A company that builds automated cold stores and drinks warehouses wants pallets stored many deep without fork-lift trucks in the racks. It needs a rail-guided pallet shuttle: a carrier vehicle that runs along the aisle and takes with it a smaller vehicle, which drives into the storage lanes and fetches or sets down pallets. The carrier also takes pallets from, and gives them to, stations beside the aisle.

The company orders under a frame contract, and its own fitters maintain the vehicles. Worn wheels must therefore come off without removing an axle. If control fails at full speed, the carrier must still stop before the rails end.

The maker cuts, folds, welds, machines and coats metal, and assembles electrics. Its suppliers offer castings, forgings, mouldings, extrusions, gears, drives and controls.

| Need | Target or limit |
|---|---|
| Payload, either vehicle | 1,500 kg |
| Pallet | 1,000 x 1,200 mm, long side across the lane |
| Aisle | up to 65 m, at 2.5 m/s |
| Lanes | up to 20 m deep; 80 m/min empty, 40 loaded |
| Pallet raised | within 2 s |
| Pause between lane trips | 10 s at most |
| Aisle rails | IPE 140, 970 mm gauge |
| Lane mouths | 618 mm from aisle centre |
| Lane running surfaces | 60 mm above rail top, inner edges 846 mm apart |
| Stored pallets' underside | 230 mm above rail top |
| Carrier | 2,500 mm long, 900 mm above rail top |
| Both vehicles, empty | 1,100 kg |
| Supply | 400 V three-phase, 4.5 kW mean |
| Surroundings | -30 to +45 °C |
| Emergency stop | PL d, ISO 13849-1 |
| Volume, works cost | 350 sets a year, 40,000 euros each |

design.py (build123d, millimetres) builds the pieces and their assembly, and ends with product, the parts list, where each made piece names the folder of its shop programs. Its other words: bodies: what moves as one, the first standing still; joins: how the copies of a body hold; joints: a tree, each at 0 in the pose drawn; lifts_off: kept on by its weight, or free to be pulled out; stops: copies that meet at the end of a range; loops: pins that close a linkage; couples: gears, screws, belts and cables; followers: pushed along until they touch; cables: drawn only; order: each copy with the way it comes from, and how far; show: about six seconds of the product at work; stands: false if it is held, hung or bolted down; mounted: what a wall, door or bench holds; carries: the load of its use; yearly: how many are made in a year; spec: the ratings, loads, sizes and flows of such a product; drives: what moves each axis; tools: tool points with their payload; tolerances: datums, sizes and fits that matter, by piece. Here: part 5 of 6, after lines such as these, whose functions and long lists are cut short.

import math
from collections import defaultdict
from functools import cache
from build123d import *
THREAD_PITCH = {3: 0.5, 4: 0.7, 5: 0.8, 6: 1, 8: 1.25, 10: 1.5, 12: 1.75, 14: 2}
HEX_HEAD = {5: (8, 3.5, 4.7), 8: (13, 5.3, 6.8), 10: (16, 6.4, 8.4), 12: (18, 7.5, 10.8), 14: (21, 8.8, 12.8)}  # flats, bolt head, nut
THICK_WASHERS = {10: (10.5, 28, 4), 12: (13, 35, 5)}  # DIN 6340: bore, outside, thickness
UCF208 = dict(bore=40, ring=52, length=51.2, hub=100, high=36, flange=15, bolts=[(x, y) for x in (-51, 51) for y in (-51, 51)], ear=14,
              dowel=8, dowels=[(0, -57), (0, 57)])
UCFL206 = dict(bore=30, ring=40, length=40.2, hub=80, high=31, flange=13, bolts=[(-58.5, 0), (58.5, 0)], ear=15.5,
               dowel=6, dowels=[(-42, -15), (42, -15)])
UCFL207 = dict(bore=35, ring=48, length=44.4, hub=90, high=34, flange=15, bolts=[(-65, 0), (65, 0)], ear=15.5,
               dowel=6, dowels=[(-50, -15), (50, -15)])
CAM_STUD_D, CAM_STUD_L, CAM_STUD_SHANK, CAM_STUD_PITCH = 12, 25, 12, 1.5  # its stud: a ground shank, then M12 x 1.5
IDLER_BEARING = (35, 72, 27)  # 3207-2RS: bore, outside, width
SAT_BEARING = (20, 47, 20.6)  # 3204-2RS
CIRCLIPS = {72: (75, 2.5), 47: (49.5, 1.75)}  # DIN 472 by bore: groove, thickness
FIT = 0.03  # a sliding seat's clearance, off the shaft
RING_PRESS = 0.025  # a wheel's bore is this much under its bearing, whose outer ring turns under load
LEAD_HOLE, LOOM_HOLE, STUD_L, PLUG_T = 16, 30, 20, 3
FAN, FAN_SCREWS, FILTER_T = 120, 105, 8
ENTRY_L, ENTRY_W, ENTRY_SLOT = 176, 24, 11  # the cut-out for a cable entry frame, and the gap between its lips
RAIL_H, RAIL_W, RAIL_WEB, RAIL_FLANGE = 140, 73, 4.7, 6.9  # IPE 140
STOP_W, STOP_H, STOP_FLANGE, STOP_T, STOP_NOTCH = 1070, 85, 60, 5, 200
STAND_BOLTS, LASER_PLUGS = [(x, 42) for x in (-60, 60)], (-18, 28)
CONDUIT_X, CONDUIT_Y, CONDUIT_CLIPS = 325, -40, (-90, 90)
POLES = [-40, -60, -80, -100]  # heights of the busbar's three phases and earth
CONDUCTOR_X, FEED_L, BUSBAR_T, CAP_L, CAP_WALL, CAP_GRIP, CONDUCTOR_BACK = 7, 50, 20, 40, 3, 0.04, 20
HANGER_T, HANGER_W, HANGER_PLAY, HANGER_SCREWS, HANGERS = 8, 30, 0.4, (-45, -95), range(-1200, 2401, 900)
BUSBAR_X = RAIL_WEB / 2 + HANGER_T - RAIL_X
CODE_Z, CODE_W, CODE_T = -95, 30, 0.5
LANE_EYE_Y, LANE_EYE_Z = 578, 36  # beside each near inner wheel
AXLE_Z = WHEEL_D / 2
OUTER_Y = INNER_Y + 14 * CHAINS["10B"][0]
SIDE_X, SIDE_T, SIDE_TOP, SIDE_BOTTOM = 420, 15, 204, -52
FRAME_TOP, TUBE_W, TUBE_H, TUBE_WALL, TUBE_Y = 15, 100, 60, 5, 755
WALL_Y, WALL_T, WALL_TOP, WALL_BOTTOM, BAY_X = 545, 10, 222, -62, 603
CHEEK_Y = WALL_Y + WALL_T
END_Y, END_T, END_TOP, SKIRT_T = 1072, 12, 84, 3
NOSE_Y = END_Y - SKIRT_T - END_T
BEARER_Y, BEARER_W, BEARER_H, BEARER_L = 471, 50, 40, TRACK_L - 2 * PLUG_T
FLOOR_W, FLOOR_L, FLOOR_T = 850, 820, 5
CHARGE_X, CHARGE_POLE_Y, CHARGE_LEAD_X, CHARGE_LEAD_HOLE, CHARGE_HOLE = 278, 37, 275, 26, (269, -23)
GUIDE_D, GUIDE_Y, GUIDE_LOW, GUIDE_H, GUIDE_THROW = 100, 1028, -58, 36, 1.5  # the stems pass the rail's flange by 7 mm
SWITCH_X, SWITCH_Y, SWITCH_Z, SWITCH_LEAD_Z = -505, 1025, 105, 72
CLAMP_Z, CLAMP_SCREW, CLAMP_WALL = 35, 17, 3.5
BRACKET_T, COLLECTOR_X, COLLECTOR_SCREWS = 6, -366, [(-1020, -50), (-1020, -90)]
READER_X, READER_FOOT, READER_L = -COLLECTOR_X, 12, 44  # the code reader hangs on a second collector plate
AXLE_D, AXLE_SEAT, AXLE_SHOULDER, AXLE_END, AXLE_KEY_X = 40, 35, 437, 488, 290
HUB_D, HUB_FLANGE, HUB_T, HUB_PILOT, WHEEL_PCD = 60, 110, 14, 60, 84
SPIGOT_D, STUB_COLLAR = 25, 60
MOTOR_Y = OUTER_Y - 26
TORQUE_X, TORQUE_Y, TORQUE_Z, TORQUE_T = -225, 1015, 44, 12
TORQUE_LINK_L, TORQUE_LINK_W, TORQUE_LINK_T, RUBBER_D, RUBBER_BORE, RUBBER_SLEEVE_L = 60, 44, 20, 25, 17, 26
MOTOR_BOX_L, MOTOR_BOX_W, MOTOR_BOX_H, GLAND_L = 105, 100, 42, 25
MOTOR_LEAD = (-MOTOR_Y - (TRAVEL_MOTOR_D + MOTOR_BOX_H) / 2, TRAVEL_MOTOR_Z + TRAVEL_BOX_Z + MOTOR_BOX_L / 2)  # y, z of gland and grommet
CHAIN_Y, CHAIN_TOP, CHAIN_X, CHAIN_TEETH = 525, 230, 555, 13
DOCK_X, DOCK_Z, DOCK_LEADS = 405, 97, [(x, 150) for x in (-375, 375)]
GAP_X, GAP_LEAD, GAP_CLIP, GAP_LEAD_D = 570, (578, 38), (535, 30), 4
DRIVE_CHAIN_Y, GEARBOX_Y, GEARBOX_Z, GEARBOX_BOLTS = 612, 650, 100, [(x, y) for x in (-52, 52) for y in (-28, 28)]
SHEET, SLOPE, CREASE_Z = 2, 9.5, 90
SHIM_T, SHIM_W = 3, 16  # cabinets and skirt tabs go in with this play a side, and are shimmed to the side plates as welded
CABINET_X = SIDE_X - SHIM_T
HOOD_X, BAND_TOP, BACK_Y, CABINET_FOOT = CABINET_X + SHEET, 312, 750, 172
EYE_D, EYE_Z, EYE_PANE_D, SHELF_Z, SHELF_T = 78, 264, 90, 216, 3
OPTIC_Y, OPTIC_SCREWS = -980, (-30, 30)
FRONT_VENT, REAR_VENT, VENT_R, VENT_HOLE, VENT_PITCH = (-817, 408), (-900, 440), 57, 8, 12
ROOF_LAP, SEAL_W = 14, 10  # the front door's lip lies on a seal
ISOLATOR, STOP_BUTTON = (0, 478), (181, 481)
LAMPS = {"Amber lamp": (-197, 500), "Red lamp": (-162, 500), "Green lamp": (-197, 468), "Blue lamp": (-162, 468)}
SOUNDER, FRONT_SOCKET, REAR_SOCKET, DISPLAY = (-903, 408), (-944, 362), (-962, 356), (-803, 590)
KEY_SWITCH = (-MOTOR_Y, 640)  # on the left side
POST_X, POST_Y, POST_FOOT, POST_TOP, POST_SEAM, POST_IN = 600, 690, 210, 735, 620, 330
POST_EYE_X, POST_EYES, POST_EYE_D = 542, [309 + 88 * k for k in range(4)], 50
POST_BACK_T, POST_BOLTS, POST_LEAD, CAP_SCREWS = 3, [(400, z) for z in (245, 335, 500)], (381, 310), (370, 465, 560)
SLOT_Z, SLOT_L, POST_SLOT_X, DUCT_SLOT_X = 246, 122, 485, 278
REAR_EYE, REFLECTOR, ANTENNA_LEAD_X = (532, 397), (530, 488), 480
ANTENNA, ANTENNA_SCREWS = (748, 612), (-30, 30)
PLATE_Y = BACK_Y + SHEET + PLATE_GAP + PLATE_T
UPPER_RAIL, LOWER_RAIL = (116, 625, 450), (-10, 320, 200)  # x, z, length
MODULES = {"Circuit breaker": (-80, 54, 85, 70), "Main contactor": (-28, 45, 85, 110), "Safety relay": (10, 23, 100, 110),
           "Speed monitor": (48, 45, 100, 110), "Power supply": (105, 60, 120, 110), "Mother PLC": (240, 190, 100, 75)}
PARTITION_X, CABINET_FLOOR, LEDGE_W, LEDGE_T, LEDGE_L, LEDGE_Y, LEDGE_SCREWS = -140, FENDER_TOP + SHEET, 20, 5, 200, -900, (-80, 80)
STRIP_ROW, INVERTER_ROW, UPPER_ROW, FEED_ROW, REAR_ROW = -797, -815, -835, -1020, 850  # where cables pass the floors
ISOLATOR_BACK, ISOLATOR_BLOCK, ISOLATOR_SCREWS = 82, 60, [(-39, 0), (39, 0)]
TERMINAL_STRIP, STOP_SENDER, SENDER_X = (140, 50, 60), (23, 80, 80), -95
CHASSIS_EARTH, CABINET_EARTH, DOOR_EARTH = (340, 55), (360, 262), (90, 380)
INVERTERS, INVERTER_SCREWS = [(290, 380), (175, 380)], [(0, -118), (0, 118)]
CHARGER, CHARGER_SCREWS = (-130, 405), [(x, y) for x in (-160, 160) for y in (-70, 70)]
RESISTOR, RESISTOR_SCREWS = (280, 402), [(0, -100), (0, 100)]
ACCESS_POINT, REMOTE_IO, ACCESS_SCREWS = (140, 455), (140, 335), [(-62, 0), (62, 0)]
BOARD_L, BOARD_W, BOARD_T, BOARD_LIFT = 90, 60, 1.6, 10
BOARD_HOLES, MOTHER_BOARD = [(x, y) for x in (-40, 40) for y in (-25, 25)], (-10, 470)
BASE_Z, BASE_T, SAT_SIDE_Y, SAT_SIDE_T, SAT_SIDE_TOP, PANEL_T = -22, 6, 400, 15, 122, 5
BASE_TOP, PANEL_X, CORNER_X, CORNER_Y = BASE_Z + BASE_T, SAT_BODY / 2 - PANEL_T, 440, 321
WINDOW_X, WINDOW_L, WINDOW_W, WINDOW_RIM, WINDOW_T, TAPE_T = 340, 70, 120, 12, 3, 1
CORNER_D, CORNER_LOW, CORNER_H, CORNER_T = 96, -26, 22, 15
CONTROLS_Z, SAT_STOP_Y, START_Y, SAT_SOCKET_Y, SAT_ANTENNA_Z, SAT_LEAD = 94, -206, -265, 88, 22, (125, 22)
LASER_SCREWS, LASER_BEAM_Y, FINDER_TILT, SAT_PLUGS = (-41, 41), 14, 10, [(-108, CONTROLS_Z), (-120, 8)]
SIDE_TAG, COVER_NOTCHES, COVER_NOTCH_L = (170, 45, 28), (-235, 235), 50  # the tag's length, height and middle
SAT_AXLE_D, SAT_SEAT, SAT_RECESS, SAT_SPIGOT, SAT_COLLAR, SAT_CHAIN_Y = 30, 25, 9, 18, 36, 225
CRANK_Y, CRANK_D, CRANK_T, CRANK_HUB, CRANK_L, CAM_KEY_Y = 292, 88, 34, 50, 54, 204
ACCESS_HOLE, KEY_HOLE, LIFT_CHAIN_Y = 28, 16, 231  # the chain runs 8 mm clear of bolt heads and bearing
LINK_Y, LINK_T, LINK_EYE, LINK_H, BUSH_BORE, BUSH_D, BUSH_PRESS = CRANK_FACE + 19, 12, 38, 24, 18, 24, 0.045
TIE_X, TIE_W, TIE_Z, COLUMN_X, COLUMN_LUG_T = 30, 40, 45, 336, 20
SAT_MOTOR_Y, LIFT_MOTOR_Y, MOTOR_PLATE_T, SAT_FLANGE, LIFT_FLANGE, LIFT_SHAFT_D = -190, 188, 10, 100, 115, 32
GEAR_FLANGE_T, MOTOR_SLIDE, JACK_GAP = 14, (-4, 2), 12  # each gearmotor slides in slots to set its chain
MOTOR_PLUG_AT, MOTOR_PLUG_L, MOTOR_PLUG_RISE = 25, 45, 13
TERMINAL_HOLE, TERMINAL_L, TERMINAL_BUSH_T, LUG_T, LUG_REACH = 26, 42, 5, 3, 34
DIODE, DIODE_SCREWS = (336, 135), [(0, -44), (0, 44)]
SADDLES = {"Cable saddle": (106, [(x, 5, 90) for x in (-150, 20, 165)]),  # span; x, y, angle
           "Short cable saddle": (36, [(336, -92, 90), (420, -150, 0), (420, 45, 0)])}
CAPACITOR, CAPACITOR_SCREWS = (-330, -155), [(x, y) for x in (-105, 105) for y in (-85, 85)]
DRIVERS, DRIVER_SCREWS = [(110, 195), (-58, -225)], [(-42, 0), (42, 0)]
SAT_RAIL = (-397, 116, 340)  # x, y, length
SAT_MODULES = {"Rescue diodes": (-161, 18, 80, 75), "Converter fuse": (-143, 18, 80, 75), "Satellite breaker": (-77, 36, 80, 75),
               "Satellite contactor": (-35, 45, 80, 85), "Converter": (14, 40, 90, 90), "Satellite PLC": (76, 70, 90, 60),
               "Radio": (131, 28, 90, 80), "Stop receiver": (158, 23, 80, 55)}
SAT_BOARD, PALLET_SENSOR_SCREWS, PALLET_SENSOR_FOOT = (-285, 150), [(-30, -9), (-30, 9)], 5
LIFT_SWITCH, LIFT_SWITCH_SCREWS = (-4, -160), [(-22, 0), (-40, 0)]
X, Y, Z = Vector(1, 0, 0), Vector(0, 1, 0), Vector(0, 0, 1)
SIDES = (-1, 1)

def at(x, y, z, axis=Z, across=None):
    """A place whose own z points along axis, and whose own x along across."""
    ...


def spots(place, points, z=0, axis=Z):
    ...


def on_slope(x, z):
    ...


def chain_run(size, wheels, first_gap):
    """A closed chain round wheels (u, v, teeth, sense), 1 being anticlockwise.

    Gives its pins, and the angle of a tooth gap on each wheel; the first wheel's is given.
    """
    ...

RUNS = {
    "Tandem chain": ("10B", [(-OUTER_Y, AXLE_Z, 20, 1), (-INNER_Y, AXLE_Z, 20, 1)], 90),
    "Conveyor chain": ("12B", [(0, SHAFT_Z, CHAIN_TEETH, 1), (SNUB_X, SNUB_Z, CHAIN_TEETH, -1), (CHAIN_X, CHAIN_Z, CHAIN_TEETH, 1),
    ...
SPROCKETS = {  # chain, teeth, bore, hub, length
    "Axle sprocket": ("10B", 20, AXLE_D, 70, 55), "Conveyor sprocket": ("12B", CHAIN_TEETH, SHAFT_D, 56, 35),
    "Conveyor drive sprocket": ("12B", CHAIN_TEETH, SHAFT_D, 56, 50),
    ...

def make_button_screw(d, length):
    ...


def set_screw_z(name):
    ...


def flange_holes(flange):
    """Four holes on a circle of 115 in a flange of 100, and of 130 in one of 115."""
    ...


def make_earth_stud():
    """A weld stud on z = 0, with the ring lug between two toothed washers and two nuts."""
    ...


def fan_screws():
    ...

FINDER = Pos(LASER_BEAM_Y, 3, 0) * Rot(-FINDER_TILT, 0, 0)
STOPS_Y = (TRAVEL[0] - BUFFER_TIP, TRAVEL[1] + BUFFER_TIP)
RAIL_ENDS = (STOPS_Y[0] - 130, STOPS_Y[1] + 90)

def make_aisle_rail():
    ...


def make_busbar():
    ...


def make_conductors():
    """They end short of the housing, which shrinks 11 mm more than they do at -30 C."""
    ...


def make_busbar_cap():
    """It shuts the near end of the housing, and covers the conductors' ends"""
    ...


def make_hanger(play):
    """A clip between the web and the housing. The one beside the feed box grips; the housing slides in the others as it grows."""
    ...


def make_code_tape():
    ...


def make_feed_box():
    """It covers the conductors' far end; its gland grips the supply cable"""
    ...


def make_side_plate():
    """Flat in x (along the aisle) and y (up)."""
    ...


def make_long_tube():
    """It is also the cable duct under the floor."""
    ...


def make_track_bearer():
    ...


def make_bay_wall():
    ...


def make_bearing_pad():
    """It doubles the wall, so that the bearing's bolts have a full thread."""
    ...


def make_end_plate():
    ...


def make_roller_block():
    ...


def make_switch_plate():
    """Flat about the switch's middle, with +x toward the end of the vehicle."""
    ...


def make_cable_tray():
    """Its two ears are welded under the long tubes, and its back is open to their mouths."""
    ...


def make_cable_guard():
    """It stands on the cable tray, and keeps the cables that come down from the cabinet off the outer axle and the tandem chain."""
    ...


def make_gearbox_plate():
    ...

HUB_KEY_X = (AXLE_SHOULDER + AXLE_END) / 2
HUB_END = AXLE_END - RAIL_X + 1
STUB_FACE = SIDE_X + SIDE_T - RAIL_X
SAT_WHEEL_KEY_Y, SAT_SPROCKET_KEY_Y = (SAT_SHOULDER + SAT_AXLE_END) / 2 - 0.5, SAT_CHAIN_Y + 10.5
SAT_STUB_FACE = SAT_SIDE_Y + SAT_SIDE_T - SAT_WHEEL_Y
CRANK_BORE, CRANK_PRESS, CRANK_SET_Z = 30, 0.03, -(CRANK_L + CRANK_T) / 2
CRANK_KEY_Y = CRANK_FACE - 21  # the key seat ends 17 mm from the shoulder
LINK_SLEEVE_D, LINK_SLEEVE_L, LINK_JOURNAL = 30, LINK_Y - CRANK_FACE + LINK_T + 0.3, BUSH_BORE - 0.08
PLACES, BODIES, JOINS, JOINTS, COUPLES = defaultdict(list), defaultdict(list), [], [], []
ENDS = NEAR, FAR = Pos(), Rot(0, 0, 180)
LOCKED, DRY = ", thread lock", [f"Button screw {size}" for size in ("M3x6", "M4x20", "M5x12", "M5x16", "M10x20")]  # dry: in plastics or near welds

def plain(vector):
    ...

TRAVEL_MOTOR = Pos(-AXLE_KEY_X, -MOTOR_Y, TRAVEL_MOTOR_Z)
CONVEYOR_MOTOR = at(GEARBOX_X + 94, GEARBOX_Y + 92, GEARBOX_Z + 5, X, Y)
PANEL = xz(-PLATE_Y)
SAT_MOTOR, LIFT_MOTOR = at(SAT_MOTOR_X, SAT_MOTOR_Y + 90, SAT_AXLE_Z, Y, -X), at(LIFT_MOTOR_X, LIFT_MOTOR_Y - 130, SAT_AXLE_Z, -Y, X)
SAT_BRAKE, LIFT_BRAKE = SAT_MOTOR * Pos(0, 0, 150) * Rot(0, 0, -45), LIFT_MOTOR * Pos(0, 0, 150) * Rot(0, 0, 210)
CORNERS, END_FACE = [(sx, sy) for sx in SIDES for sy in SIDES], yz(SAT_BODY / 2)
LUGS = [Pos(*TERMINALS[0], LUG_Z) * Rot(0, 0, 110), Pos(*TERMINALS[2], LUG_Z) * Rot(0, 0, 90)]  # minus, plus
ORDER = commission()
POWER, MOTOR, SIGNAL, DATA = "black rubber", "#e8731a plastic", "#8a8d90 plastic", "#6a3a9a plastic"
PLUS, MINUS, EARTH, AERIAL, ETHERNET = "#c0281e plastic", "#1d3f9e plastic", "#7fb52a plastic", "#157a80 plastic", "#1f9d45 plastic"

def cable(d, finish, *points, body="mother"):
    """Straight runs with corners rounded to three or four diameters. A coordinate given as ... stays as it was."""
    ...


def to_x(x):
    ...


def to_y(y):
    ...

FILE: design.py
def to_z(z):
    return ..., ..., z


def terminal(module, dx, y, side=-1):
    """A terminal under (or on top of) a module on the front cabinet's upper rail."""
    x, _, high, _ = MODULES[module]
    return Vector(x + dx, y, UPPER_RAIL[1] + side * high / 2)


def strip_terminal(dx, y=STRIP_ROW, side=-1):
    return Vector(LOWER_RAIL[0] + dx, y, LOWER_RAIL[1] + side * TERMINAL_STRIP[1] / 2)


def inverter_terminal(k, dx, y, side):
    return Vector(INVERTERS[k][0] + dx, y, INVERTERS[k][1] + side * 110)


def rear_terminal(unit, x, dz, deep=40):
    """A socket in the face of a unit in the rear cabinet."""
    return Vector(x, PLATE_Y + deep, unit[1] + dz)


def level(point, z):
    return Vector(point.X, point.Y, z)


def jumper(d, finish, one, other, z):
    """From one terminal to another by a run at height z."""
    cable(d, finish, one, to_z(z), level(other, z), other)


def through_duct(x, z, y):
    """Down from the front cabinet's floor, through a long tube, and out at the rear as far as y."""
    return [to_z(z), to_x(x), to_y(y)]


def up_to(end):
    """Across, up through the rear cabinet's floor, and into a socket."""
    return [to_x(end.X), to_z(end.Z), end]


def in_feed_tray(d):
    return END_TOP + SHEET + d / 2 + 0.5


def out_of_feed_tray(x, z):
    """Along the tray, and up through the front cabinet's floor."""
    return [to_x(x), to_z(130), (..., FEED_ROW, 175), to_z(z)]


UNDER_FLOOR, OVER_FLOOR = CABINET_FLOOR - 20, CABINET_FLOOR + 20


def wire_power():
    """All mains cables are 4 x 2.5 mm2, and go to the rear through the right tube."""
    isolator = on_slope(*ISOLATOR) * Pos(0, 0, ISOLATOR_BLOCK / 2 - ISOLATOR_BACK)
    inlet, outlet = ((isolator * Pos(12 * s, ISOLATOR_BLOCK / 2 * s)).position for s in SIDES)
    cable(11, POWER, (BUSBAR_X + CONDUCTOR_X, RAIL_ENDS[1], POLES[1]), to_y(RAIL_ENDS[1] + FEED_L + 75), to_z(6 - RAIL_H), body="aisle")
    cable(11, POWER, (COLLECTOR_X - 9, COLLECTOR_SCREWS[0][0], POLES[0] + 12), to_z(in_feed_tray(11)), *out_of_feed_tray(85, 290),
          level(inlet, 385), inlet)
    jumper(11, POWER, outlet, terminal("Circuit breaker", -10, -797), 540)
    jumper(11, POWER, terminal("Circuit breaker", -18, -785, 1), terminal("Main contactor", 8, -785, 1), 712)
    jumper(11, POWER, terminal("Circuit breaker", 10, -805, 1), terminal("Power supply", 0, -805, 1), 724)
    for k, (dx, y) in enumerate(((0, -811), (14, -823))):
        jumper(11, POWER, terminal("Main contactor", dx, y), inverter_terminal(k, 0, y, 1), 533)
    cable(11, MOTOR, inverter_terminal(0, 0, -MOTOR_Y, -1), to_z(OVER_FLOOR), to_x(-92), to_y(MOTOR_LEAD[0]), to_z(MOTOR_LEAD[1]),
          to_x(MOTOR_BOX_W / 2 + GLAND_L - AXLE_KEY_X))
    end = inverter_terminal(0, 20, -MOTOR_Y, 1)
    cable(7, DATA, (TRAVEL_MOTOR * Pos(39, 0, 342.5)).position, to_x(-225), (-170, ..., 553), to_x(end.X), end)
    for dx, d, finish, x, z, y, place in ((0, 11, MOTOR, 345, -20, 930, Pos(130, 0, 160)), (-20, 7, DATA, 362, -33, 815, Pos(39, 0, 312.5))):
        cable(d, finish, inverter_terminal(1, dx, INVERTER_ROW, -1), *through_duct(x, z, y), *up_to((CONVEYOR_MOTOR * place).position))
    end = rear_terminal(RESISTOR, 15 - RESISTOR[0], -75)
    cable(8, POWER, inverter_terminal(0, 12, INVERTER_ROW, -1), to_z(243), to_x(205), *through_duct(380, -9, 895), to_x(end.X),
          (..., REAR_ROW, UNDER_FLOOR - 20), to_z(end.Z), end)
    cable(11, POWER, terminal("Main contactor", -14, UPPER_ROW), to_z(UNDER_FLOOR), (..., UPPER_ROW - 11, -32), to_x(398), to_y(REAR_ROW), to_x(10),
          to_z(CHARGER[1] - 60))
    for s, finish in zip(SIDES, (MINUS, PLUS)):
        cable(10, finish, (CHARGE_HOLE[0] + 5.5 * s, REAR_ROW, CHARGER[1] - 60), to_z(CHARGE_HOLE[1]), to_y(s * CHARGE_POLE_Y + 80),
              (CHARGE_LEAD_X, s * CHARGE_POLE_Y, -32), to_z(FRAME_TOP + FLOOR_T - 14))


def wire_earth():
    """From the collector to the terminal strip, and on to the studs on chassis, doors and cabinets."""
    end = strip_terminal(-64)
    cable(5, EARTH, (COLLECTOR_X - 9, FEED_ROW + 15, POLES[0] + 12), to_z(in_feed_tray(5)), *out_of_feed_tray(100, 245), to_y(-890), to_x(end.X),
          to_y(end.Y), end)
    cable(5, EARTH, strip_terminal(62), to_z(264), to_y(-870), to_x(140), to_y(FEED_ROW), to_z(175), (..., FEED_ROW + 15, 130), to_z(in_feed_tray(5)),
          to_x(CHASSIS_EARTH[0]), to_z(CHASSIS_EARTH[1]), to_y(STUD_L - NOSE_Y))
    door = (on_slope(*DOOR_EARTH) * Pos(0, 0, -SHEET - STUD_L)).position
    cable(5, EARTH, strip_terminal(10, side=1), to_z(door.Z), to_y(-880), door + Y * 40, door)
    stud = Vector(CABINET_EARTH[0], -BACK_Y - SHEET - STUD_L, CABINET_EARTH[1])
    cable(5, EARTH, strip_terminal(52, -805), to_z(stud.Z), to_x(stud.X), stud)
    stud, door = (Vector(-p.X, -p.Y, p.Z) for p in (stud, door))
    cable(5, EARTH, strip_terminal(-52), *through_duct(-335, -3, REAR_ROW), to_x(-279), to_z(stud.Z), stud + Y * 30, stud)
    cable(5, EARTH, stud, to_y(930), (door.X, ..., door.Z), door)


def board_plug(place, u, v):
    """The mouth of a terminal on a brake board."""
    return (place * Pos(u, v, BOARD_LIFT + BOARD_T + 4)).position


def wire_safety():
    relay, monitor = "Safety relay", "Speed monitor"
    jumper(6, PLUS, (on_slope(*STOP_BUTTON) * Pos(0, 15, -SHEET - 32)).position, terminal(relay, -5, -838), 535)
    for d, finish, one, other, y, z in ((6, PLUS, (monitor, 12), (relay, -2), -783, 700), (6, SIGNAL, (relay, -5), ("Power supply", -10), -835, 714),
                                        (5, SIGNAL, (monitor, -12), ("Power supply", 15), -775, 708),
                                        (5, SIGNAL, (relay, 0), ("Main contactor", -10), -820, 700), (5, SIGNAL, (relay, 6), ("Mother PLC", -80), -795, 712)):
        jumper(d, finish, terminal(*one, y, 1), terminal(*other, y, 1), z)
    end = terminal(monitor, 0, -820, 1)
    cable(5, SIGNAL, (SHEET + 42 - CABINET_X, *KEY_SWITCH), to_x(-172), to_z(562), to_x(-116), to_z(700), to_x(end.X), to_y(end.Y), end)
    lying = in_feed_tray(6)
    for dx, x, y, way in ((-15, 112, -905, [(SWITCH_X, -SWITCH_Y, SWITCH_LEAD_Z), to_x(-402), (-375, FEED_ROW - 16, 82), (-340, ..., lying)]),
                          (9, 124, -880, [(READER_X + 9, FEED_ROW, POLES[0] + 4), to_z(lying)])):
        end = terminal(monitor, dx, UPPER_ROW)
        cable(6, SIGNAL, *way, *out_of_feed_tray(x, 255 if dx > 0 else 275), to_y(y), to_x(end.X), to_y(end.Y), end)
    for k, (dx, y, z) in enumerate(((8, -826, 521), (0, -814, 512))):  # safe torque off
        end = inverter_terminal(k, 0, 10 * k - 905, 1)
        cable(5, PLUS, terminal(relay, dx, y), to_z(z), to_y(end.Y), to_x(end.X), end)
    sender = Vector(SENDER_X, -812, LOWER_RAIL[1] + STOP_SENDER[1] / 2)
    jumper(5, PLUS, terminal(relay, 7, -803), sender - X * 5, 512)
    end = terminal("Mother PLC", -55, -812)
    cable(5, DATA, sender + X * 5, to_z(420), to_y(-850), to_z(556), to_x(end.X), to_y(end.Y), end)
    cable(6, SIGNAL, terminal(monitor, -3, UPPER_ROW), *through_duct(-393, -13, SWITCH_Y), to_z(SWITCH_LEAD_Z), to_x(SWITCH_X))

    board = PANEL * Pos(*MOTHER_BOARD)
    for d, start, z, x, v in ((7, terminal(relay, -4, -791), 525, -86, 0), (5, terminal("Mother PLC", -90, -783), 548, -100, -8)):
        end = board_plug(board, -BOARD_L / 2, v)
        cable(d, SIGNAL, start, to_z(z), (x, end.Y, z), to_z(end.Z), end)
    cable(6, SIGNAL, board_plug(board, BOARD_L / 2, 10), to_x(96), (..., -MOTOR_Y, 500), (TRAVEL_MOTOR * Pos(90, 0, 285)).position)
    cable(6, SIGNAL, board_plug(board, BOARD_L / 2, -10), to_x(84), to_z(330), (..., STRIP_ROW, 275), *through_duct(335, 1, 868),
          *up_to((CONVEYOR_MOTOR * Pos(80, 0, 260)).position))

def wire_controls():
    jumper(6, SIGNAL, terminal("Power supply", 0, -774), strip_terminal(65, -774, 1), 400)
    end = terminal("Mother PLC", -40, -798)
    cable(12, SIGNAL, strip_terminal(38, end.Y, 1), to_z(390), to_x(112), to_z(530), to_x(end.X), end)
    for k in range(2):
        end = inverter_terminal(k, -10, -780, 1)
        cable(6, DATA, level(end, terminal("Mother PLC", 0, 0).Z), end)
    cable(7, POWER, strip_terminal(-40), *through_duct(-348, -13, REAR_ROW), *up_to(rear_terminal(REMOTE_IO, -165, -20)))
    for dx, y, x, lane, z, end, finish in ((-88, -796, 72, -364, -23, rear_terminal(REMOTE_IO, -150, -20), SIGNAL),
                                           (-76, -815, 84, -378, -33, rear_terminal(ACCESS_POINT, -136, -20), DATA)):
        cable(7, finish, terminal("Mother PLC", dx, y), to_z(549), (x, UPPER_ROW, ...), *through_duct(lane, z, REAR_ROW), *up_to(end))
    cable(5, POWER, (30 - REMOTE_IO[0], PLATE_Y + 18, REMOTE_IO[1] + 40), to_z(ACCESS_POINT[1] - 40))
    cable(5, SIGNAL, (50 - REMOTE_IO[0], PLATE_Y + 20, REMOTE_IO[1] + 28), to_x(-CHARGER[0] - 150))  # the charger's enable

    for k, place in enumerate(LAMPS.values()):
        start, end = (on_slope(*place) * Pos(0, 0, -24)).position, strip_terminal(-66 + 6 * k, -800, 1)
        cable(4, SIGNAL, start, start + Y * 15, (start.X / 3 - 112, -925, 504 - 6 * k), to_y(-MOTOR_Y), to_x(end.X), to_y(end.Y), end)
    for k, start in enumerate(((CABINET_X - SHEET - 42, *FRONT_SOCKET), (CABINET_X - SHEET - 42, *SOUNDER),
                               (CABINET_X - SHEET - FILTER_T - 25, FRONT_VENT[0] - 50, FRONT_VENT[1] - 40))):
        end = strip_terminal(26 + 8 * k, -788)
        cable(5, SIGNAL, start, to_x(358 - 7 * k), to_z(236 + 7 * k), to_y(end.Y), to_x(end.X), end)
    cable(6, DATA, (CABINET_X - 24, *DISPLAY), to_x(MODULES["Mother PLC"][0] + MODULES["Mother PLC"][1] / 2))
    end = strip_terminal(10, -805)
    cable(6, DATA, (end.X, OPTIC_Y + 32, 260), to_y(end.Y), end)


def wire_sensors():
    for s in SIDES:
        for k, z in enumerate(POST_EYES):
            x, height = (c + 4.4 * (k - 1.5) for c in POST_LEAD)
            end, low = (strip_terminal(20 - 6 * k, -779), 240 - 6 * k) if s > 0 else (strip_terminal(-28 + 6 * k), 16 - 4.4 * k)
            cable(4, SIGNAL, (s * POST_EYE_X, -POST_Y - 30, z), to_y(-POST_Y - 46), to_x(s * 505), (s * (455 - 8 * k), -POST_Y - 18, height), to_x(s * x),
                  to_y(-779), to_z(low), to_x(end.X), *[level(end, UNDER_FLOOR)] * (s < 0), end)
        end = strip_terminal(-1 + 3 * s)
        cable(4, SIGNAL, (s * (SIDE_X - 28), -LANE_EYE_Y, LANE_EYE_Z), to_x(s * 355), (s * 328, ..., FRAME_TOP + 2.5), to_y(-768), to_z(-24),
              to_x(end.X), to_y(end.Y), end)
    leads = []
    for s, (x, z), riser in zip(SIDES, DOCK_LEADS, (-296, 326)):
        leads += [[(s * DOCK_X, CHEEK_Y + 28, DOCK_Z), to_y(CHEEK_Y + 45), (x, CHEEK_Y + 70, z), to_y(REAR_ROW), to_x(riser)],
                  [(s * POST_SLOT_X, POST_Y + 30, SLOT_Z), to_y(POST_Y + 49), (s * 420, POST_Y + 18, POST_LEAD[1] - 6), to_x(s * POST_LEAD[0]), to_y(805)]]
        cable(4, SIGNAL, (s * DUCT_SLOT_X, POST_Y + 30, SLOT_Z), to_y(PLATE_Y + 12), to_x(s * 30 - REMOTE_IO[0]), to_z(REMOTE_IO[1] - 40))
        end = rear_terminal(ACCESS_POINT, s * 35 - ACCESS_POINT[0], -20)
        cable(6, AERIAL, (s * (POST_X - SHEET - 14), ANTENNA[0] + 70, ANTENNA[1]), to_y(ANTENNA[0] + 115), to_x(s * ANTENNA_LEAD_X),
              to_y((POST_Y + BACK_Y) / 2), to_z(400), (s * 440, POST_Y + 18, POST_LEAD[1] + 6), to_x(s * POST_LEAD[0]), to_y(880), (end.X, ..., end.Z), end)
    leads += [[(CABINET_X - SHEET - FILTER_T - 25, -REAR_VENT[0], REAR_VENT[1] - 58), to_x(350)],
              [(CABINET_X - SHEET - 42, -REAR_SOCKET[0], REAR_SOCKET[1]), to_x(335)]]
    for k, (lead, z) in enumerate(zip(leads, (232, 256, 232, 256, 264, 272))):
        end = Vector((-150, -166, -130, -114, -106, -98)[k], PLATE_Y + 30, REMOTE_IO[1] - 40)
        cable(4, SIGNAL, *lead, to_z(z), *[to_y(end.Y + 8 * (k < 4))] * (k not in (1, 3)), level(end, z), end)
    for s, (x, z), riser, end_x in zip(SIDES, DOCK_LEADS, (-264, 310), (-174, -182)):
        wall = CHEEK_Y + GAP_LEAD_D / 2 + CLAMP_WALL
        cable(GAP_LEAD_D, SIGNAL, (s * GAP_X, CHEEK_Y + 28, DOCK_Z), to_y(CHEEK_Y + 48), to_z(62), (..., wall, GAP_CLIP[1]), to_x(s * 472),
              (s * 450, *GAP_LEAD), to_x(x), to_z(z - 6), to_y(REAR_ROW), to_x(riser), to_z(244 + 3 * s), to_y(PLATE_Y + 30), to_x(end_x),
              to_z(REMOTE_IO[1] - 40))
    y, z = STOPS_Y[0] + CONDUIT_Y - 12, STOP_T + 50
    for x, finish, dz in zip(LASER_PLUGS, (ETHERNET, POWER), (-4, 4)):
        cable(7, finish, (x, STOPS_Y[0] - 186, 245), to_y(STOPS_Y[0] - 225), to_z(100), (70, y - 30, z + dz), (105, y, ...), to_x(STOP_W / 2 + 75 + dz),
              to_z(4 - RAIL_H), body="aisle")


def wire_satellite():
    """One flat loom lies under the saddles along the middle of the base."""
    def lead(d, finish, *points):
        cable(d, finish, *points, body="satellite")

    def module(name, dy, z, side=1):
        along, _, high, _ = SAT_MODULES[name]
        return Vector(SAT_RAIL[0] + side * high / 2, SAT_RAIL[1] + along + dy, z)

    def lying(d):
        return BASE_TOP + d / 2 + 1

    west = -165  # where the loom leaves its last saddle
    minus, plus = ((lug * Pos(LUG_REACH, 0, 5)).position for lug in LUGS)
    lead(8, PLUS, plus, to_y(DIODE[1] - 20), to_x(DIODE[0] - 30))
    for s, finish, way, pole in ((-1, MINUS, [minus, (224, 21, lying(8))], 30),
                                 (1, PLUS, [(DIODE[0] - 30, DIODE[1] + 15, -7), (220, ..., lying(8) + 1), to_y(30)], 70)):
        end = module("Satellite breaker", 9 * s, -5)
        lead(8, finish, *way, to_x(-280), end + X * 25, end)
        end = module("Satellite breaker", 9 * s, 26)
        lead(8, finish, (CAPACITOR[0] + pole, CAPACITOR[1] + 88, BASE_TOP + 122), to_y(end.Y), to_z(end.Z), end)
    for d, finish, one, other, z, x in ((11, POWER, ("Satellite breaker", -11), ("Satellite contactor", 17), 28, -477),
                                        (11, POWER, ("Satellite breaker", 9), ("Converter fuse", 0), 12, -473),
                                        (5, SIGNAL, ("Satellite breaker", 0), ("Rescue diodes", 4), -2, -457),
                                        (5, PLUS, ("Satellite contactor", 0), ("Stop receiver", 6), 4, -464),
                                        (5, PLUS, ("Satellite PLC", 28), ("Stop receiver", -4), -3, -458),
                                        (5, SIGNAL, ("Converter", 10), ("Satellite PLC", -5), 16, -464),
                                        (5, SIGNAL, ("Satellite PLC", 15), ("Radio", -8), 16, -464), (4, DATA, ("Radio", 4), ("Stop receiver", 6), 16, -460)):
        end = module(*other, z, -1)
        lead(d, finish, module(*one, z, -1), to_x(x), to_y(end.Y), end)
    for one, dy, z, x in (("Converter fuse", -10, 33, -340), ("Rescue diodes", 10, 34, -330)):
        end = module("Converter", dy, z + 8 * (dy > 0))
        lead(5, SIGNAL, module(one, 0, z), to_x(x), (..., 0, end.Z), to_y(end.Y), end)

    (travel_x, travel_y), (lift_x, lift_y), top = *DRIVERS, BASE_TOP + 60
    lead(11, POWER, module("Satellite contactor", 10, -6), to_x(-335), (-300, 78, lying(11)), (-215, 46, ...), to_x(travel_x), (..., travel_y - 50, -6))
    lead(11, POWER, module("Satellite contactor", -12, 8), to_x(-318), (..., -35, 0), (-250, ..., lying(11)), to_x(lift_x - 22), (..., lift_y + 50, -6))
    plug = Pos(0, 43 + MOTOR_PLUG_RISE, 150 - MOTOR_PLUG_AT + MOTOR_PLUG_L)
    for motor, y in ((SAT_MOTOR, travel_y - 25), (LIFT_MOTOR, lift_y + 25)):
        lead(10, MOTOR, (motor * plug).position, to_y(y), to_z(top))
    lead(5, DATA, *((SAT_BRAKE * Pos(r, 0, 62.5)).position for r in (39, 74)), to_y(travel_y - 30), to_x(travel_x - 33))
    board = Pos(*SAT_BOARD, BASE_TOP) * Rot(0, 0, -90)
    for v, brake, y, turn in ((10, SAT_BRAKE, 55, 40), (-10, LIFT_BRAKE, -45, -118)):
        lead(5, SIGNAL, board_plug(board, BOARD_L / 2, v), (..., y, 5), to_x(-225), (west - 10, ..., lying(5)), to_x(turn),
             *((brake * Pos(r, 0, 22.5)).position for r in (85, 52)))
    end = module("Satellite PLC", 27, 0)
    lead(6, SIGNAL, board_plug(board, -BOARD_L / 2, 0), to_y(end.Y), end)
    end = module("Stop receiver", 0, 0)
    lead(5, PLUS, board_plug(board, -BOARD_L / 2, 8), to_y(end.Y), end)

    def from_front(k):
        """From the k-th place in the short saddle, round the terminals and into the loom."""
        return [(..., -107 + 5 * k, lying(5)), to_x(190 + 5 * k), to_y(-17 + 5 * k)]

    def under(y, z, x):
        """Down from a device in the front panel, and across to its place on the base."""
        return [(462, y, z), to_z(lying(5)), to_x(x)]

    finder, block_z, laser_z = Pos(0, CONTROLS_Z) * FINDER * Pos(0, 0, -40), CONTROLS_Z - 15, CONTROLS_Z - 17
    leads = [[(lift_x, lift_y + 50, -8), (..., -27, lying(5))], [(LIFT_SWITCH[0] - 2, LIFT_SWITCH[1] + 10, 0), (..., -22, lying(5))],
             under(START_Y, block_z, 425) + from_front(0), under(SAT_STOP_Y, block_z, 430) + from_front(1),
             under(-LASER_BEAM_Y, laser_z, 420) + from_front(2),
             [(END_FACE * finder).position, to_x(440), to_z(lying(5)), to_x(415), *from_front(3)], under(SAT_SOCKET_Y, block_z, 410) + from_front(4),
             [(WINDOW_X - 15, -12, 0), *from_front(6)], [(travel_x + 22, travel_y - 50, -8), (..., 38, lying(5))]]
    for k, way in enumerate(leads):
        end = module("Satellite PLC", 5 * k - 31, 20)
        lead(4, SIGNAL, *way, to_x(west), (-190, ..., end.Z), to_x(5 * k - 250), to_y(end.Y), end)
    end = module("Radio", 0, 34)
    lead(5, AERIAL, (PANEL_X + PANEL_T + 14, 70, SAT_ANTENNA_Z), (PANEL_X + PANEL_T + 20, *SAT_LEAD), to_x(470), (435, ..., lying(5)), to_x(405),
         *from_front(5), to_x(west), (-200, ..., end.Z), end + X * 25, end)
    end = module("Satellite PLC", 17, 20)
    lead(4, SIGNAL, (-WINDOW_X - 14, 0, 55), to_x(-334), to_y(end.Y), to_z(end.Z), end)
    for dy, way in ((8, [(-484, LASER_BEAM_Y, laser_z)]), (0, [(FAR * END_FACE * finder).position, to_x(-440), to_z(55), (-484, ..., 35)])):
        end = module("Satellite PLC", dy, dy / 2 - 12, -1)
        lead(4, SIGNAL, *way, to_z(end.Z), to_y(end.Y), end)
    for dy, way in ((8, [(-462, -SAT_STOP_Y, block_z), to_z(55)]), (-22, [(-474, -SAT_SOCKET_Y, block_z), to_z(55)])):
        end = module("Satellite PLC", dy, 23, -1)
        lead(4, SIGNAL, *way, *[to_y(end.Y)] * (dy < 0), (..., end.Y, end.Z), end)
    end = module("Rescue diodes", -3, 12, -1)
    lead(6, POWER, (-462, -SAT_SOCKET_Y, block_z), to_z(end.Z), to_y(end.Y), end)
    end = module("Rescue diodes", 0, 20)  # the other socket's lead lies on top of the loom
    lead(6, POWER, (472, SAT_SOCKET_Y, block_z), to_z(lying(6) + 4.5), to_x(410), to_y(-87), to_x(210), to_y(3), to_x(west), (-200, end.Y, end.Z), end)


for wire in (wire_power, wire_earth, wire_safety, wire_controls, wire_sensors, wire_satellite):
    wire()


# ---------------------------------------------------------------- the product
WHITE, GREY, DARK, YELLOW = "#eeeeec paint", "#b4b5b0 paint", "#3a3b3d paint", "#f2cd00 paint"
PLATE, FOLDED, COVER = "structural steel S355", "mild steel S235", "steel DC01"
MADE = [
    (PLATE, WHITE, "Side plate, Long tube, Track bearer, Bay wall, End plate, Roller block, Switch plate, Collector plate"),
    (PLATE, WHITE, "Torque lug, Gearbox plate, Bearing pad, Tension lug"),
    (COVER, WHITE, "Cable tray, Cable guard, Feed tray, Drip tray"),
    (PLATE, WHITE, "Base plate, Satellite side, Rib, Travel motor plate, Lift motor plate, Corner block"),
    (FOLDED, WHITE, "Control panel, Plain panel"),
    (PLATE, GREY, "Deck tie, Guide lug, Lifting strip, Deck skirt, Lid bearer"),
    (PLATE, "#c3c6cc paint", "Floor plate"),
    (PLATE, DARK, "Chain beam"),
    (FOLDED, YELLOW, "End stop, Stop gusset"),
    (FOLDED, DARK, "Trip cam"),
    (FOLDED, "zinc steel", "Track, Front backplate, Rear backplate"),
    (PLATE, "zinc steel", "Chain bar, Tension block, End washer, Satellite end washer, Link bar, Link stop, Torque link"),
    (COVER, WHITE, "Skirt, Right fender, Left fender, Front cabinet, Rear cabinet, Front door, Rear door, Front band, Rear band, Optic shelf"),
    (COVER, WHITE, "Partition, Front floor, Rear floor"),
    (FOLDED, WHITE, "Floor ledge, Isolator bracket"),
    (COVER, GREY, "Deck cover, Deck strip, Right post, Left post, Post cover, Post cap, Satellite cover"),
    (COVER, GREY, "Left rear post, Right rear post, Rear post cover, Sensor duct, Left guard, Right guard"),
    ("wear steel 450 HB", GREY, "Lift beam"),
    ("alloy steel 42CrMo4", "steel", "Drive axle, Stub axle, Satellite axle, Satellite stub, Cam shaft, Link sleeve"),
    ("steel C45", "steel", "Conveyor shaft, Wheel hub, Cam crank, Guide column"),
    ("steel C45", "blackened steel", "Satellite drive wheel, Satellite idler wheel"),
    ("cast iron", DARK, "Drive wheel, Idler wheel"),
    ("TPU", "#c8681e plastic", "Drive tread, Idler tread, Satellite drive tread, Satellite idler tread"),
    ("HDPE", "#1c8a5a plastic", "Wear strip"),
    ("aluminium 5052-H32", "aluminium", "Tread plate"),
    ("acrylic", "#4a4a4c plastic", "Window"),
    ("acrylic", "clear", "Eye window"),
    ("phenolic laminate", "#5a3a22 plastic", "Contact pad"),
    ("copper", "copper", "Contact plate"),
    ("FR4", "green plastic", "Brake board"),
]
STANDARDS = {"Cap screw": "ISO4762", "Button screw": "ISO7380", "Countersunk screw": "ISO10642", "Hex bolt": "ISO4017", "Set screw": "ISO4026",
             "Nut": "ISO4032", "Washer": "ISO7089", "Clinch nut": "CLINCH", "Dowel": "ISO2338"}
PIECES = {name: {"folder": name.lower().replace(" ", "_"), "material": material, "finish": finish} for material, finish, names in MADE
          for name in names.split(", ")}
PIECES |= {name: {"bought": f"{STANDARDS[kind]} {size}"} for name in PLACES for kind, _, size in [name.removesuffix(LOCKED).rpartition(" ")]
           if kind in STANDARDS}


def threads(d, places, depth, male=False, pitch=None):
    """Threads that run from each place down its z."""
    return [{"male": male, "d": d, "pitch": pitch or THREAD_PITCH[d], "from": plain(p.position), "to": plain((p * Pos(0, 0, -depth)).position)}
            for p in places]


def buy(what, *parts):
    """One bought unit and its parts (piece, material, finish, grams, threads). Without grams a part weighs what its shape does."""
    for piece, material, finish, *more in parts:
        PIECES[piece] = {"bought": what, "material": material, "finish": finish,
                         **{word: value for word, value in zip(("grams", "threads"), more) if value}}


STEEL, IRON, LIGHT, PLASTIC = "steel", "cast iron", "aluminium", "PA6"
BLACK, RED, BLUE, PALE, SLATE = "black plastic", "#c0181e plastic", "#1b6fb5 paint", "#d4d5d2 plastic", "#4b5058 plastic"
TAIL, BEHIND = threads(22, [Pos()], 16, True, 1.5), threads(22, [at(0, 0, 0, -Z)], 16, False, 1.5)

buy(f"aisle rail IPE 140, S275, {RAIL_ENDS[1] - RAIL_ENDS[0]} long, drilled to order", ("Aisle rail", STEEL, "#b9b8ae paint"))
HANGER_THREADS = threads(5, [at(-HANGER_T, 0, z, -X) for z in HANGER_SCREWS], HANGER_T)
buy("conductor rail 400 V 60 A, three phases and earth, with end feed, sliding hangers and one anchor",
    ("Busbar", "PVC", "#d8b520 plastic"), ("Busbar conductors", "copper", "copper", 5600), ("Feed box with gland", PLASTIC, SLATE),
    ("Busbar hanger", "PA6-GF30", BLACK, None, HANGER_THREADS),
    ("Busbar anchor", "PA6-GF30", BLACK, None, HANGER_THREADS))
buy("push-on end cap for the conductor rail", ("Busbar end cap", PLASTIC, SLATE))
buy(f"self-adhesive position code tape, {CODE_W} wide", ("Code tape", "PET", PALE))
buy("safe code tape reader 24 V 6 W, two channels, PL e",
    ("Code reader", LIGHT, "#e8b800 paint", 400, threads(8, [at(0, 0, z, -X) for _, z in COLLECTOR_SCREWS], 11)))
buy("rack lane, first bay, with flared Z rails, stop plates and laser target", ("Lane", STEEL, "zinc steel"))
buy("laser distance sensor and optical data link 24 V 5 W, with alignment bracket",
    ("Laser stand", LIGHT, "black paint", 2400, threads(8, [at(x, -STOP_T, z, Y) for x, z in STAND_BOLTS], 10)), ("Aisle laser", LIGHT, BLUE, 900))
buy("conduit 25 mm with two saddle clips", ("Conduit", "PVC", "#b8bcc4 plastic"))

buy("bevel gear motor 400 V 3 kW 1450 rpm, 6:1, 115 N m, hollow shaft 40, brake 24 V 40 N m with hand release, encoder",
    ("Travel gearbox", IRON, BLUE, 19000, threads(12, [at(TORQUE_Z - AXLE_Z, TORQUE_Y - OUTER_Y, 65)], 15)),
    ("Travel output", STEEL, "steel", None, threads(6, [at(0, 33, 70, Y)], 13)),
    ("Travel motor", LIGHT, BLUE, 24000), ("Travel brake", STEEL, BLUE, 6000), ("Travel encoder", LIGHT, BLACK, 300))
buy("bevel gear motor 400 V 1.5 kW 1440 rpm, 20:1, 185 N m, shaft 30, brake 24 V 16 N m, encoder",
    ("Conveyor gearbox", IRON, BLUE, 15000, threads(10, spots(Pos(), GEARBOX_BOLTS), 20)), ("Conveyor output", STEEL, "steel"),
    ("Conveyor motor", LIGHT, BLUE, 15000), ("Conveyor brake", STEEL, BLUE, 3500), ("Conveyor encoder", LIGHT, BLACK, 300))
buy("brushless gear motor 48 V 1 kW 3000 rpm, 10:1, 30 N m, brake 24 V 4 N m with hand release, encoder",
    ("Satellite gearbox", STEEL, "steel", 3200, threads(8, spots(Pos(), flange_holes(SAT_FLANGE)), GEAR_FLANGE_T)),
    ("Satellite output", STEEL, "steel"), ("Satellite motor", LIGHT, "black paint", 4300),
    ("Satellite brake", STEEL, "black paint", 1100), ("Satellite encoder", LIGHT, BLACK, 200))
buy("brushless gear motor 48 V 1 kW 3000 rpm with Hall encoder, 100:1, 280 N m, brake 24 V 4 N m with hand release",
    ("Lift gearbox", STEEL, "steel", 6500, threads(8, spots(Pos(), flange_holes(LIFT_FLANGE)), GEAR_FLANGE_T)),
    ("Lift output", STEEL, "steel"), ("Lift motor", LIGHT, "black paint", 4300), ("Lift brake", STEEL, "black paint", 1100))
REAMED = ", dowel seats reamed at assembly"
for piece, number, size, grams, work in (("Axle bearing", "UCF208", UCF208, (1620, 280), REAMED), ("Shaft bearing", "UCFL206", UCFL206, (760, 170), ""),
                                         ("Satellite axle bearing", "UCFL206", UCFL206, (760, 170), REAMED),
                                         ("Cam bearing", "UCFL207", UCFL207, (980, 240), REAMED)):
    buy(f"flanged ball bearing unit {number}, shaft {size['bore']}, low-temperature grease{work}", (piece, IRON, "#3c5a46 paint", grams[0]),
        (piece + " insert", "bearing steel 100Cr6", "steel", grams[1],
         threads(6, [at(0, size["ring"] / 2, size["length"] - 4.5, Y)], (size["ring"] - size["bore"]) / 2)))
for piece, number, size in (("Wheel bearing", 3207, IDLER_BEARING), ("Satellite bearing", 3204, SAT_BEARING)):
    buy(f"double-row ball bearing {number}-2RS, {size[0]} x {size[1]} x {size[2]}",
        *((f"{piece} {ring}", "bearing steel 100Cr6", "steel") for ring in ("outer", "inner")))
    buy(f"bore circlip DIN 472 {size[1]} x {CIRCLIPS[size[1]][1]}", (f"Circlip {size[1]}", "spring steel", "blackened steel"))
    PIECES[f"Circlip {size[1]}"]["flexible"] = True
for piece, (size, teeth, bore, hub, length) in SPROCKETS.items():
    buy(f"sprocket {size}-1, {teeth} teeth, hardened, weld-on hub {hub} x {length}, bore {bore} with keyway",
        (piece, "steel C45", "blackened steel", None, threads(6, [at(0, hub / 2, set_screw_z(piece), Y)], (hub - bore) / 2)))
for piece, run in RUNS.items():
    buy(f"roller chain {run[0]}-1 with straight plates, {len(chain_run(*run)[0])} pitches", (piece, STEEL, "blackened steel"))
buy(f"idler sprocket 12B-1, {CHAIN_TEETH} teeth, with sealed ball bearing and sleeve", ("Idler sprocket", "steel C45", "blackened steel"),
    ("Idler sleeve", STEEL, "steel"))
buy("chain tensioner for 10B-1, round polyethylene shoe on a steel stem M12",
    ("Tandem shoe", STEEL, "zinc steel", None, threads(12, [at(0, 0, 0, -Z)], 24)))
buy("chain tensioner for 08B-1, polyethylene shoe set by a screw, 20 mm travel", ("Satellite shoe", STEEL, "zinc steel", 110))
for piece, d, finish in (("Guide roller", GUIDE_D, "#c8681e plastic"), ("Corner roller", CORNER_D, "#e8b414 plastic")):
    buy(f"polyurethane guide roller {d} mm with ball bearing and hardened eccentric sleeve", (piece, "polyurethane", finish, 4 * d),
        (piece + " sleeve", STEEL, "steel"))
buy("cam follower KRV32-PP, 32 x 14, needle bearing, stud 12 h7 x 25 with M12 x 1.5, fitted with thread lock",
    ("Cam roller", "bearing steel 100Cr6", "steel"),
    ("Cam roller stud", "bearing steel 100Cr6", "steel", None,
     threads(CAM_STUD_D, [Pos(0, 0, -CAM_STUD_SHANK)], CAM_STUD_L - CAM_STUD_SHANK, True, CAM_STUD_PITCH)))
buy(f"rubber bush 12 x {RUBBER_D} x {TORQUE_LINK_T}, bonded to a steel sleeve {RUBBER_SLEEVE_L} long, 2.5 kN", ("Torque bush", "rubber NR", "black rubber"),
    ("Torque bush sleeve", STEEL, "zinc steel"))
buy(f"slotted shim pack M6, {SHIM_W} x {SHIM_W}, leaves of 0.5", ("Shim", STEEL, "zinc steel"))
for piece in ("Key 12x50", "Key 10x32", "Key 10x63", "Key 8x25", "Key 8x32", "Key 8x45"):
    width, length = piece[4:].split("x")
    buy(f"parallel key DIN6885 A {width} x {7 if width == '8' else 8} x {length}", (piece, "steel C45", "steel"))
for piece, length in (("Link bush", LINK_T), ("Guide bush", COLUMN_LUG_T)):
    buy(f"sintered bronze bush {BUSH_BORE} x {BUSH_D} x {length}", (piece, "sintered bronze", "bronze"))
for d, (_, outside, thick) in THICK_WASHERS.items():
    buy(f"clamping washer DIN6340 M{d}, {outside} x {thick}", (f"Thick washer M{d}", STEEL, "zinc steel"))
buy("spacer sleeve 5.3 x 10 x 10", ("Spacer 5x10", STEEL, "zinc steel"))
buy("male-female hexagon standoff M3 x 10 + 5",
    ("Standoff M3", "brass", "brass", None, threads(3, [Pos()], 5, True) + threads(3, [Pos(0, 0, BOARD_LIFT)], 7)))
buy("rubber buffer 70 x 52, stud M12", ("Buffer", "rubber", "black rubber", 280, threads(12, [Pos()], 16, True)))
buy("bumper block 74 x 48 x 47", ("Bumper", "polyurethane", BLACK, 190))

buy("current collector 400 V 40 A, four sprung arms with double shoes",
    ("Collector", PLASTIC, "#d8b520 plastic", 900, threads(8, [at(0, 0, z, X) for _, z in COLLECTOR_SCREWS], 12)),
    ("Collector shoes", "copper", "copper", 240))
buy("charging contacts 60 V 100 A, four sprung copper brushes", ("Charging block", "phenolic laminate", "#6f7074 plastic"),
    ("Charging brushes", "copper", "copper"))
buy("roller lever limit switch EN 50041, spring return, 24 V, 2 NC", ("Limit switch", PLASTIC, "#4a4fb0 plastic", 180),
    ("Limit switch lever", "zinc", "zinc steel"))
buy("rotary isolator switch 400 V 32 A, three poles, base-mounted, with door coupling", ("Isolator", PLASTIC, "#e8b800 plastic", 40, TAIL),
    ("Isolator knob", PLASTIC, "#8e1518 plastic", 45), ("Isolator block", PLASTIC, SLATE, 190),
    ("Isolator nut", PLASTIC, SLATE, 5, threads(22, [at(0, 0, 0, -Z)], 6, False, 1.5)))
buy("emergency stop mushroom button 22 mm with 60 mm yellow disc, 2 NC", ("Stop button", PLASTIC, "#e8b800 plastic", 15, TAIL),
    ("Stop button head", PLASTIC, RED, 20), ("Stop button block", PLASTIC, SLATE, 35, BEHIND))
for piece, what, finish in (("Start button", "push button 22 mm 24 V, 1 NO", "#1f8a3c plastic"), ("Sounder", "panel sounder 22 mm 24 V 1 W", BLACK),
                            ("Key switch", "key switch 22 mm 24 V, spring return, 2 NO", "#8d9094 plastic"),
                            ("Service socket", "service socket 22 mm, RJ45, with cap", "#8d9094 plastic"),
                            ("Rescue socket", "hybrid socket 22 mm, RJ45 and four contacts 48 V 16 A, with cap and locking lever", "#8d9094 plastic")):
    buy(what, (piece, PLASTIC, finish, 20, TAIL), (piece + " block", PLASTIC, SLATE, 25, BEHIND))
for piece, finish in zip(LAMPS, ("#f08a3c plastic", "#d0202a plastic", "#2cb56a plastic", "#4a4fe0 plastic")):
    buy(f"LED pilot lamp 12 mm 24 V 0.3 W, {piece.split()[0].lower()}", (piece, "PC", finish, 8, threads(12, [Pos()], 24, True, 1)))
PIECES["Lamp nut"] = {"bought": "ISO4035 M12x1"}
for piece, what, nose in (("Photocell", "retro-reflective photoelectric sensor", 15), ("Lane photocell", "retro-reflective laser sensor", 22),
                          ("Distance photocell", "time-of-flight photoelectric sensor", 15), ("Gap photocell", "retro-reflective laser sensor", 15)):
    buy(f"{what} M18 24 V 0.5 W, with nut", (piece, "brass", "#2a2a2c plastic", 40, threads(18, [Pos(0, 0, nose)], nose, True, 1)),
        (piece + " nut", "brass", "#b0642c plastic", 6, threads(18, [Pos(0, 0, 4)], 4, False, 1)))
buy("pair of laser distance sensors 24 V 3 W in one front plate, one level and one tilted up", ("End laser", PLASTIC, "#7d8085 plastic", 160),
    ("Pallet finder", PLASTIC, "#2a2a2c plastic", 30))
buy("self-adhesive reflector 94 x 40", ("Reflector", "acrylic", "#55565a plastic"))
buy("snap-in blanking plug 22 mm", ("Roof plug", PLASTIC, SLATE))
buy("snap-in blanking plug 22 mm, for 5 mm sheet", ("Panel plug", PLASTIC, PALE))
buy(f"self-adhesive blank rating plate {SIDE_TAG[0]} x {SIDE_TAG[1]}", ("Side tag", LIGHT, "#6a6b6e paint"))
buy(f"split cable entry frame with strain relief, snap-in, cut-out {ENTRY_L} x {ENTRY_W}", ("Cable entry", "rubber EPDM", "black rubber"))
for piece, (span, _) in SADDLES.items():
    buy(f"flat cable saddle {span} x 12", (piece, PLASTIC, BLACK))
buy(f"brass stud M8 x {TERMINAL_L}", ("Terminal stud", "brass", "brass", None, threads(8, [Pos()], TERMINAL_L, True)))
buy("brass hexagon nut M8", ("Terminal nut", "brass", "brass", None, threads(8, [at(0, 0, 0, -Z)], HEX_HEAD[8][2])))
buy(f"insulating shoulder bush M8, for a {TERMINAL_HOLE} mm hole", ("Terminal bush", "PBT-GF30 V0", BLACK))
buy("tube cable lug 16 mm2, M8, tinned", ("Cable lug", "copper", "zinc steel"))
buy("conical spring washer DIN6796 M8", ("Spring washer", "spring steel", "zinc steel"))
buy("fan filter 120 mm, frame with mat", ("Fan filter", PLASTIC, BLACK))
buy(f"snap-in blanking plug {ACCESS_HOLE} mm, long fingers", ("Side plug", PLASTIC, "#eeeeec plastic"))
buy(f"ribbed tube plug {BEARER_W} x {BEARER_H}", ("Tube plug", "LDPE", BLACK))
buy(f"open tube insert {TUBE_W} x {TUBE_H}, edge guard for cables", ("Duct bush", "LDPE", BLACK))
buy("cable clamp 11 mm, strain relief", ("Cable clamp", PLASTIC, BLACK))
buy(f"cable clip {GAP_LEAD_D} mm", ("Cable clip", PLASTIC, BLACK))
buy("earth stud M6, welded, with ring lug, toothed lock washers and two nuts", ("Earth stud", STEEL, "zinc steel"))
buy(f"double-sided foam tape {TAPE_T} mm", ("Window tape", "foam", BLACK))
buy(f"double-sided foam tape {TAPE_T} mm, ring {EYE_PANE_D} mm", ("Eye window tape", "foam", BLACK))
buy(f"self-adhesive EPDM foam seal {SEAL_W} mm, wedge section", ("Door seal", "foam", BLACK))
for piece, hole, sheet in (("Small grommet", LEAD_HOLE, SHEET), ("Panel grommet", LEAD_HOLE, PANEL_T), ("Side grommet", LEAD_HOLE, SIDE_T),
                           ("Large grommet", LOOM_HOLE, SHEET + POST_BACK_T), ("Wall grommet", LOOM_HOLE, WALL_T)):
    buy(f"cable grommet for a {hole} mm hole in {sheet} mm sheet", (piece, "rubber EPDM", "black rubber"))
buy("operator panel 24 V 4 W, with spring clips", ("Display", "ABS", "#55565a plastic", 260))
buy("fan 24 V 5 W, 120 mm", ("Fan", PLASTIC, BLACK, 220, threads(4, spots(Pos(), fan_screws(), 0, -Z), 25)))
buy("Wi-Fi panel antenna 2.4 GHz", ("Antenna", "ASA", PALE, 160, threads(5, spots(Pos(), [(x, 0) for x in ANTENNA_SCREWS], 0, -Z), 12)))
buy("optical data link and laser target 24 V 4 W",
    ("Optical unit", LIGHT, "black paint", 600, threads(5, spots(Pos(), [(x, 0) for x in OPTIC_SCREWS], 0, -Z), 12)))
for piece, (*_, length) in (("Long DIN rail", UPPER_RAIL), ("Short DIN rail", LOWER_RAIL), ("Satellite DIN rail", SAT_RAIL)):
    buy(f"top-hat rail EN 60715 35 x 7.5, {length} long", (piece, STEEL, "zinc steel"))
for piece, what, finish, grams in (
        ("Circuit breaker", "circuit breaker 400 V 20 A, three poles", PALE, 380),
        ("Main contactor", "contactor 400 V 25 A with mirror contact, coil 24 V", SLATE, 420),
        ("Safety relay", "safety relay 24 V, two channels, eight safe contacts and a feedback loop", "#e8b800 plastic", 260),
        ("Stop sender", "safe input module 24 V 1 W, two channels, sends a coded enable over Wi-Fi, PL d", "#e8b800 plastic", 150),
        ("Stop receiver", "safe relay module 24 V 1 W, two channels, opens 0.1 s after the coded enable ends, PL d", "#e8b800 plastic", 150),
        ("Speed monitor", "safe speed and position monitor 24 V 4 W, PL e", "#e8b800 plastic", 300),
        ("Power supply", "power supply 400 V to 24 V 10 A", "aluminium", 900),
        ("Mother PLC", "PLC 24 V 12 W with 32 inputs, 16 outputs and fieldbus", SLATE, 750),
        ("Terminal strip", "terminal strip, 24 ways, with 24 V fuses and earth", PALE, 300),
        ("Travel inverter", "inverter 400 V 4 kW 9.5 A, 19 A peak, with heat sink, fan, encoder input, brake chopper and safe torque off", SLATE, 2600),
        ("Conveyor inverter", "inverter 400 V 2.2 kW 5.5 A, with heat sink, fan, encoder input and safe torque off", SLATE, 2300),
        ("Charger", "capacitor charger 400 V to 48 V 70 A, with enable input and short-circuit cut-off", "aluminium", 4200),
        ("Braking resistor", "braking resistor 100 ohm 400 W with thermal switch", "aluminium", 800),
        ("Access point", "Wi-Fi access point 24 V 6 W", SLATE, 350),
        ("Remote inputs", "fieldbus module 24 V with 16 inputs and 4 outputs", SLATE, 300),
        ("Supercapacitor", "supercapacitor module 48 V 40 F, 13 Wh, with balancing and thermistor", "#27498c plastic", 3400),
        ("Motor driver", "brushless motor driver 48 V 30 A, 60 A peak, with safe torque off and safely limited speed", "aluminium", 450),
        ("Satellite contactor", "DC contactor 48 V 100 A, two poles, with 80 A fuse and feed terminals, coil 24 V", SLATE, 450),
        ("Satellite breaker", "DC circuit breaker and main switch 60 V 100 A, two poles, 10 kA, with shunt trip", PALE, 350),
        ("Converter fuse", "fuse holder 10 x 38 with 8 A gG fuse, 250 V DC, 50 kA", PALE, 70),
        ("Rescue diodes", "diode terminal 60 V 10 A, with through terminals for the shunt trip", PALE, 60),
        ("Charging diode", "ideal blocking diode 60 V 100 A on its heat sink", "aluminium", 300),
        ("Converter", "converter 48 V to 24 V 5 A", "aluminium", 380),
        ("Satellite PLC", "PLC 24 V 6 W with safety inputs and CAN", SLATE, 300), ("Radio", "Wi-Fi client 24 V 4 W", SLATE, 200),
        ("Pallet sensor", "photoelectric pallet sensor 24 V 1 W on its bracket", BLACK, 150),
        ("Lift switch", "two inductive end switches M12 24 V, range 4 mm, on their bracket", "zinc steel", 190)):
    buy(what, (piece, {"aluminium": LIGHT, "zinc steel": STEEL}.get(finish, PLASTIC), finish, grams))


def copies(*pieces):
    return [f"{piece}-{k + 1}" for piece in pieces for k in range(len(PLACES[piece]))]


def fits(*features):
    """Round seats (diameter, z, size) about the piece's axis."""
    return {"general": "ISO 2768-mK", "features": [{"at": [0, 0, z], "d": d, "size": size, "ra": 1.6} for d, z, size in features]}

TOLERANCES = {
    "Cam shaft": fits(*((CRANK_BORE + CRANK_PRESS, s * CRANK_KEY_Y, "js6") for s in SIDES)),
    "Cam crank": fits((CRANK_BORE, -CRANK_T / 2, "JS6")),
    "Drive axle": fits(*((AXLE_SEAT - FIT, s * HUB_KEY_X, "js7") for s in SIDES)),
    "Wheel hub": fits((AXLE_SEAT, -HUB_T, "H7"), (HUB_PILOT - FIT, HUB_END / 2, "js7")),
    "Idler wheel": fits((IDLER_BEARING[1] - RING_PRESS, 0, "JS7")),
    "Drive wheel": fits((HUB_PILOT, HUB_END - 1, "H7")),
    "Stub axle": fits((IDLER_BEARING[0], 0, "h6"), (SPIGOT_D - FIT, STUB_FACE - SIDE_T / 2, "js7")),
    "Link sleeve": fits((LINK_JOURNAL, LINK_SLEEVE_L - LINK_T / 2, "js7")),
    "Satellite axle": fits(*((SAT_SEAT - FIT, s * SAT_WHEEL_KEY_Y, "js7") for s in SIDES)),
    "Satellite drive wheel": fits((SAT_SEAT, 0, "H7")),
    "Satellite idler wheel": fits((SAT_BEARING[1] - RING_PRESS, 0, "JS7")),
    "Satellite stub": fits((SAT_BEARING[0], 0, "h6"), (SAT_SPIGOT - FIT, SAT_STUB_FACE - SAT_SIDE_T / 2, "js7")),
}
PAYLOAD = 1500
LOAD = round(PAYLOAD * 9.81)

if __name__ == "__main__":
    assembly = Compound(children=[
        *[place * make_aisle_rail() for place in PLACES["Aisle rail"]],  # Aisle rail
        *[place * make_busbar() for place in PLACES["Busbar"]],  # Busbar
        *[place * make_conductors() for place in PLACES["Busbar conductors"]],  # Busbar conductors
        *[place * make_feed_box() for place in PLACES["Feed box with gland"]],  # Feed box with gland
        *[place * make_busbar_cap() for place in PLACES["Busbar end cap"]],  # Busbar end cap
        *[place * make_hanger(HANGER_PLAY) for place in PLACES["Busbar hanger"]],  # Busbar hanger
        *[place * make_hanger(0) for place in PLACES["Busbar anchor"]],  # Busbar anchor
        *[place * make_code_tape() for place in PLACES["Code tape"]],  # Code tape
        *[place * make_button_screw(5, 16) for place in PLACES["Button screw M5x16"]],  # Button screw M5x16
        *[place * make_long_tube() for place in PLACES["Long tube"]],  # Long tube
        *[place * make_side_plate() for place in PLACES["Side plate"]],  # Side plate
        *[place * make_bay_wall() for place in PLACES["Bay wall"]],  # Bay wall
        *[place * make_gearbox_plate() for place in PLACES["Gearbox plate"]],  # Gearbox plate
        *[place * make_track_bearer() for place in PLACES["Track bearer"]],  # Track bearer
        *[place * make_cable_tray() for place in PLACES["Cable tray"]],  # Cable tray
        *[place * make_cable_guard() for place in PLACES["Cable guard"]],  # Cable guard
        *[place * make_earth_stud() for place in PLACES["Earth stud"]],  # Earth stud
        *[place * make_end_plate() for place in PLACES["End plate"]],  # End plate
        *[place * make_roller_block() for place in PLACES["Roller block"]],  # Roller block
        *[place * make_switch_plate() for place in PLACES["Switch plate"]],  # Switch plate
        *[place * make_bearing_pad() for place in PLACES["Bearing pad"]],  # Bearing pad
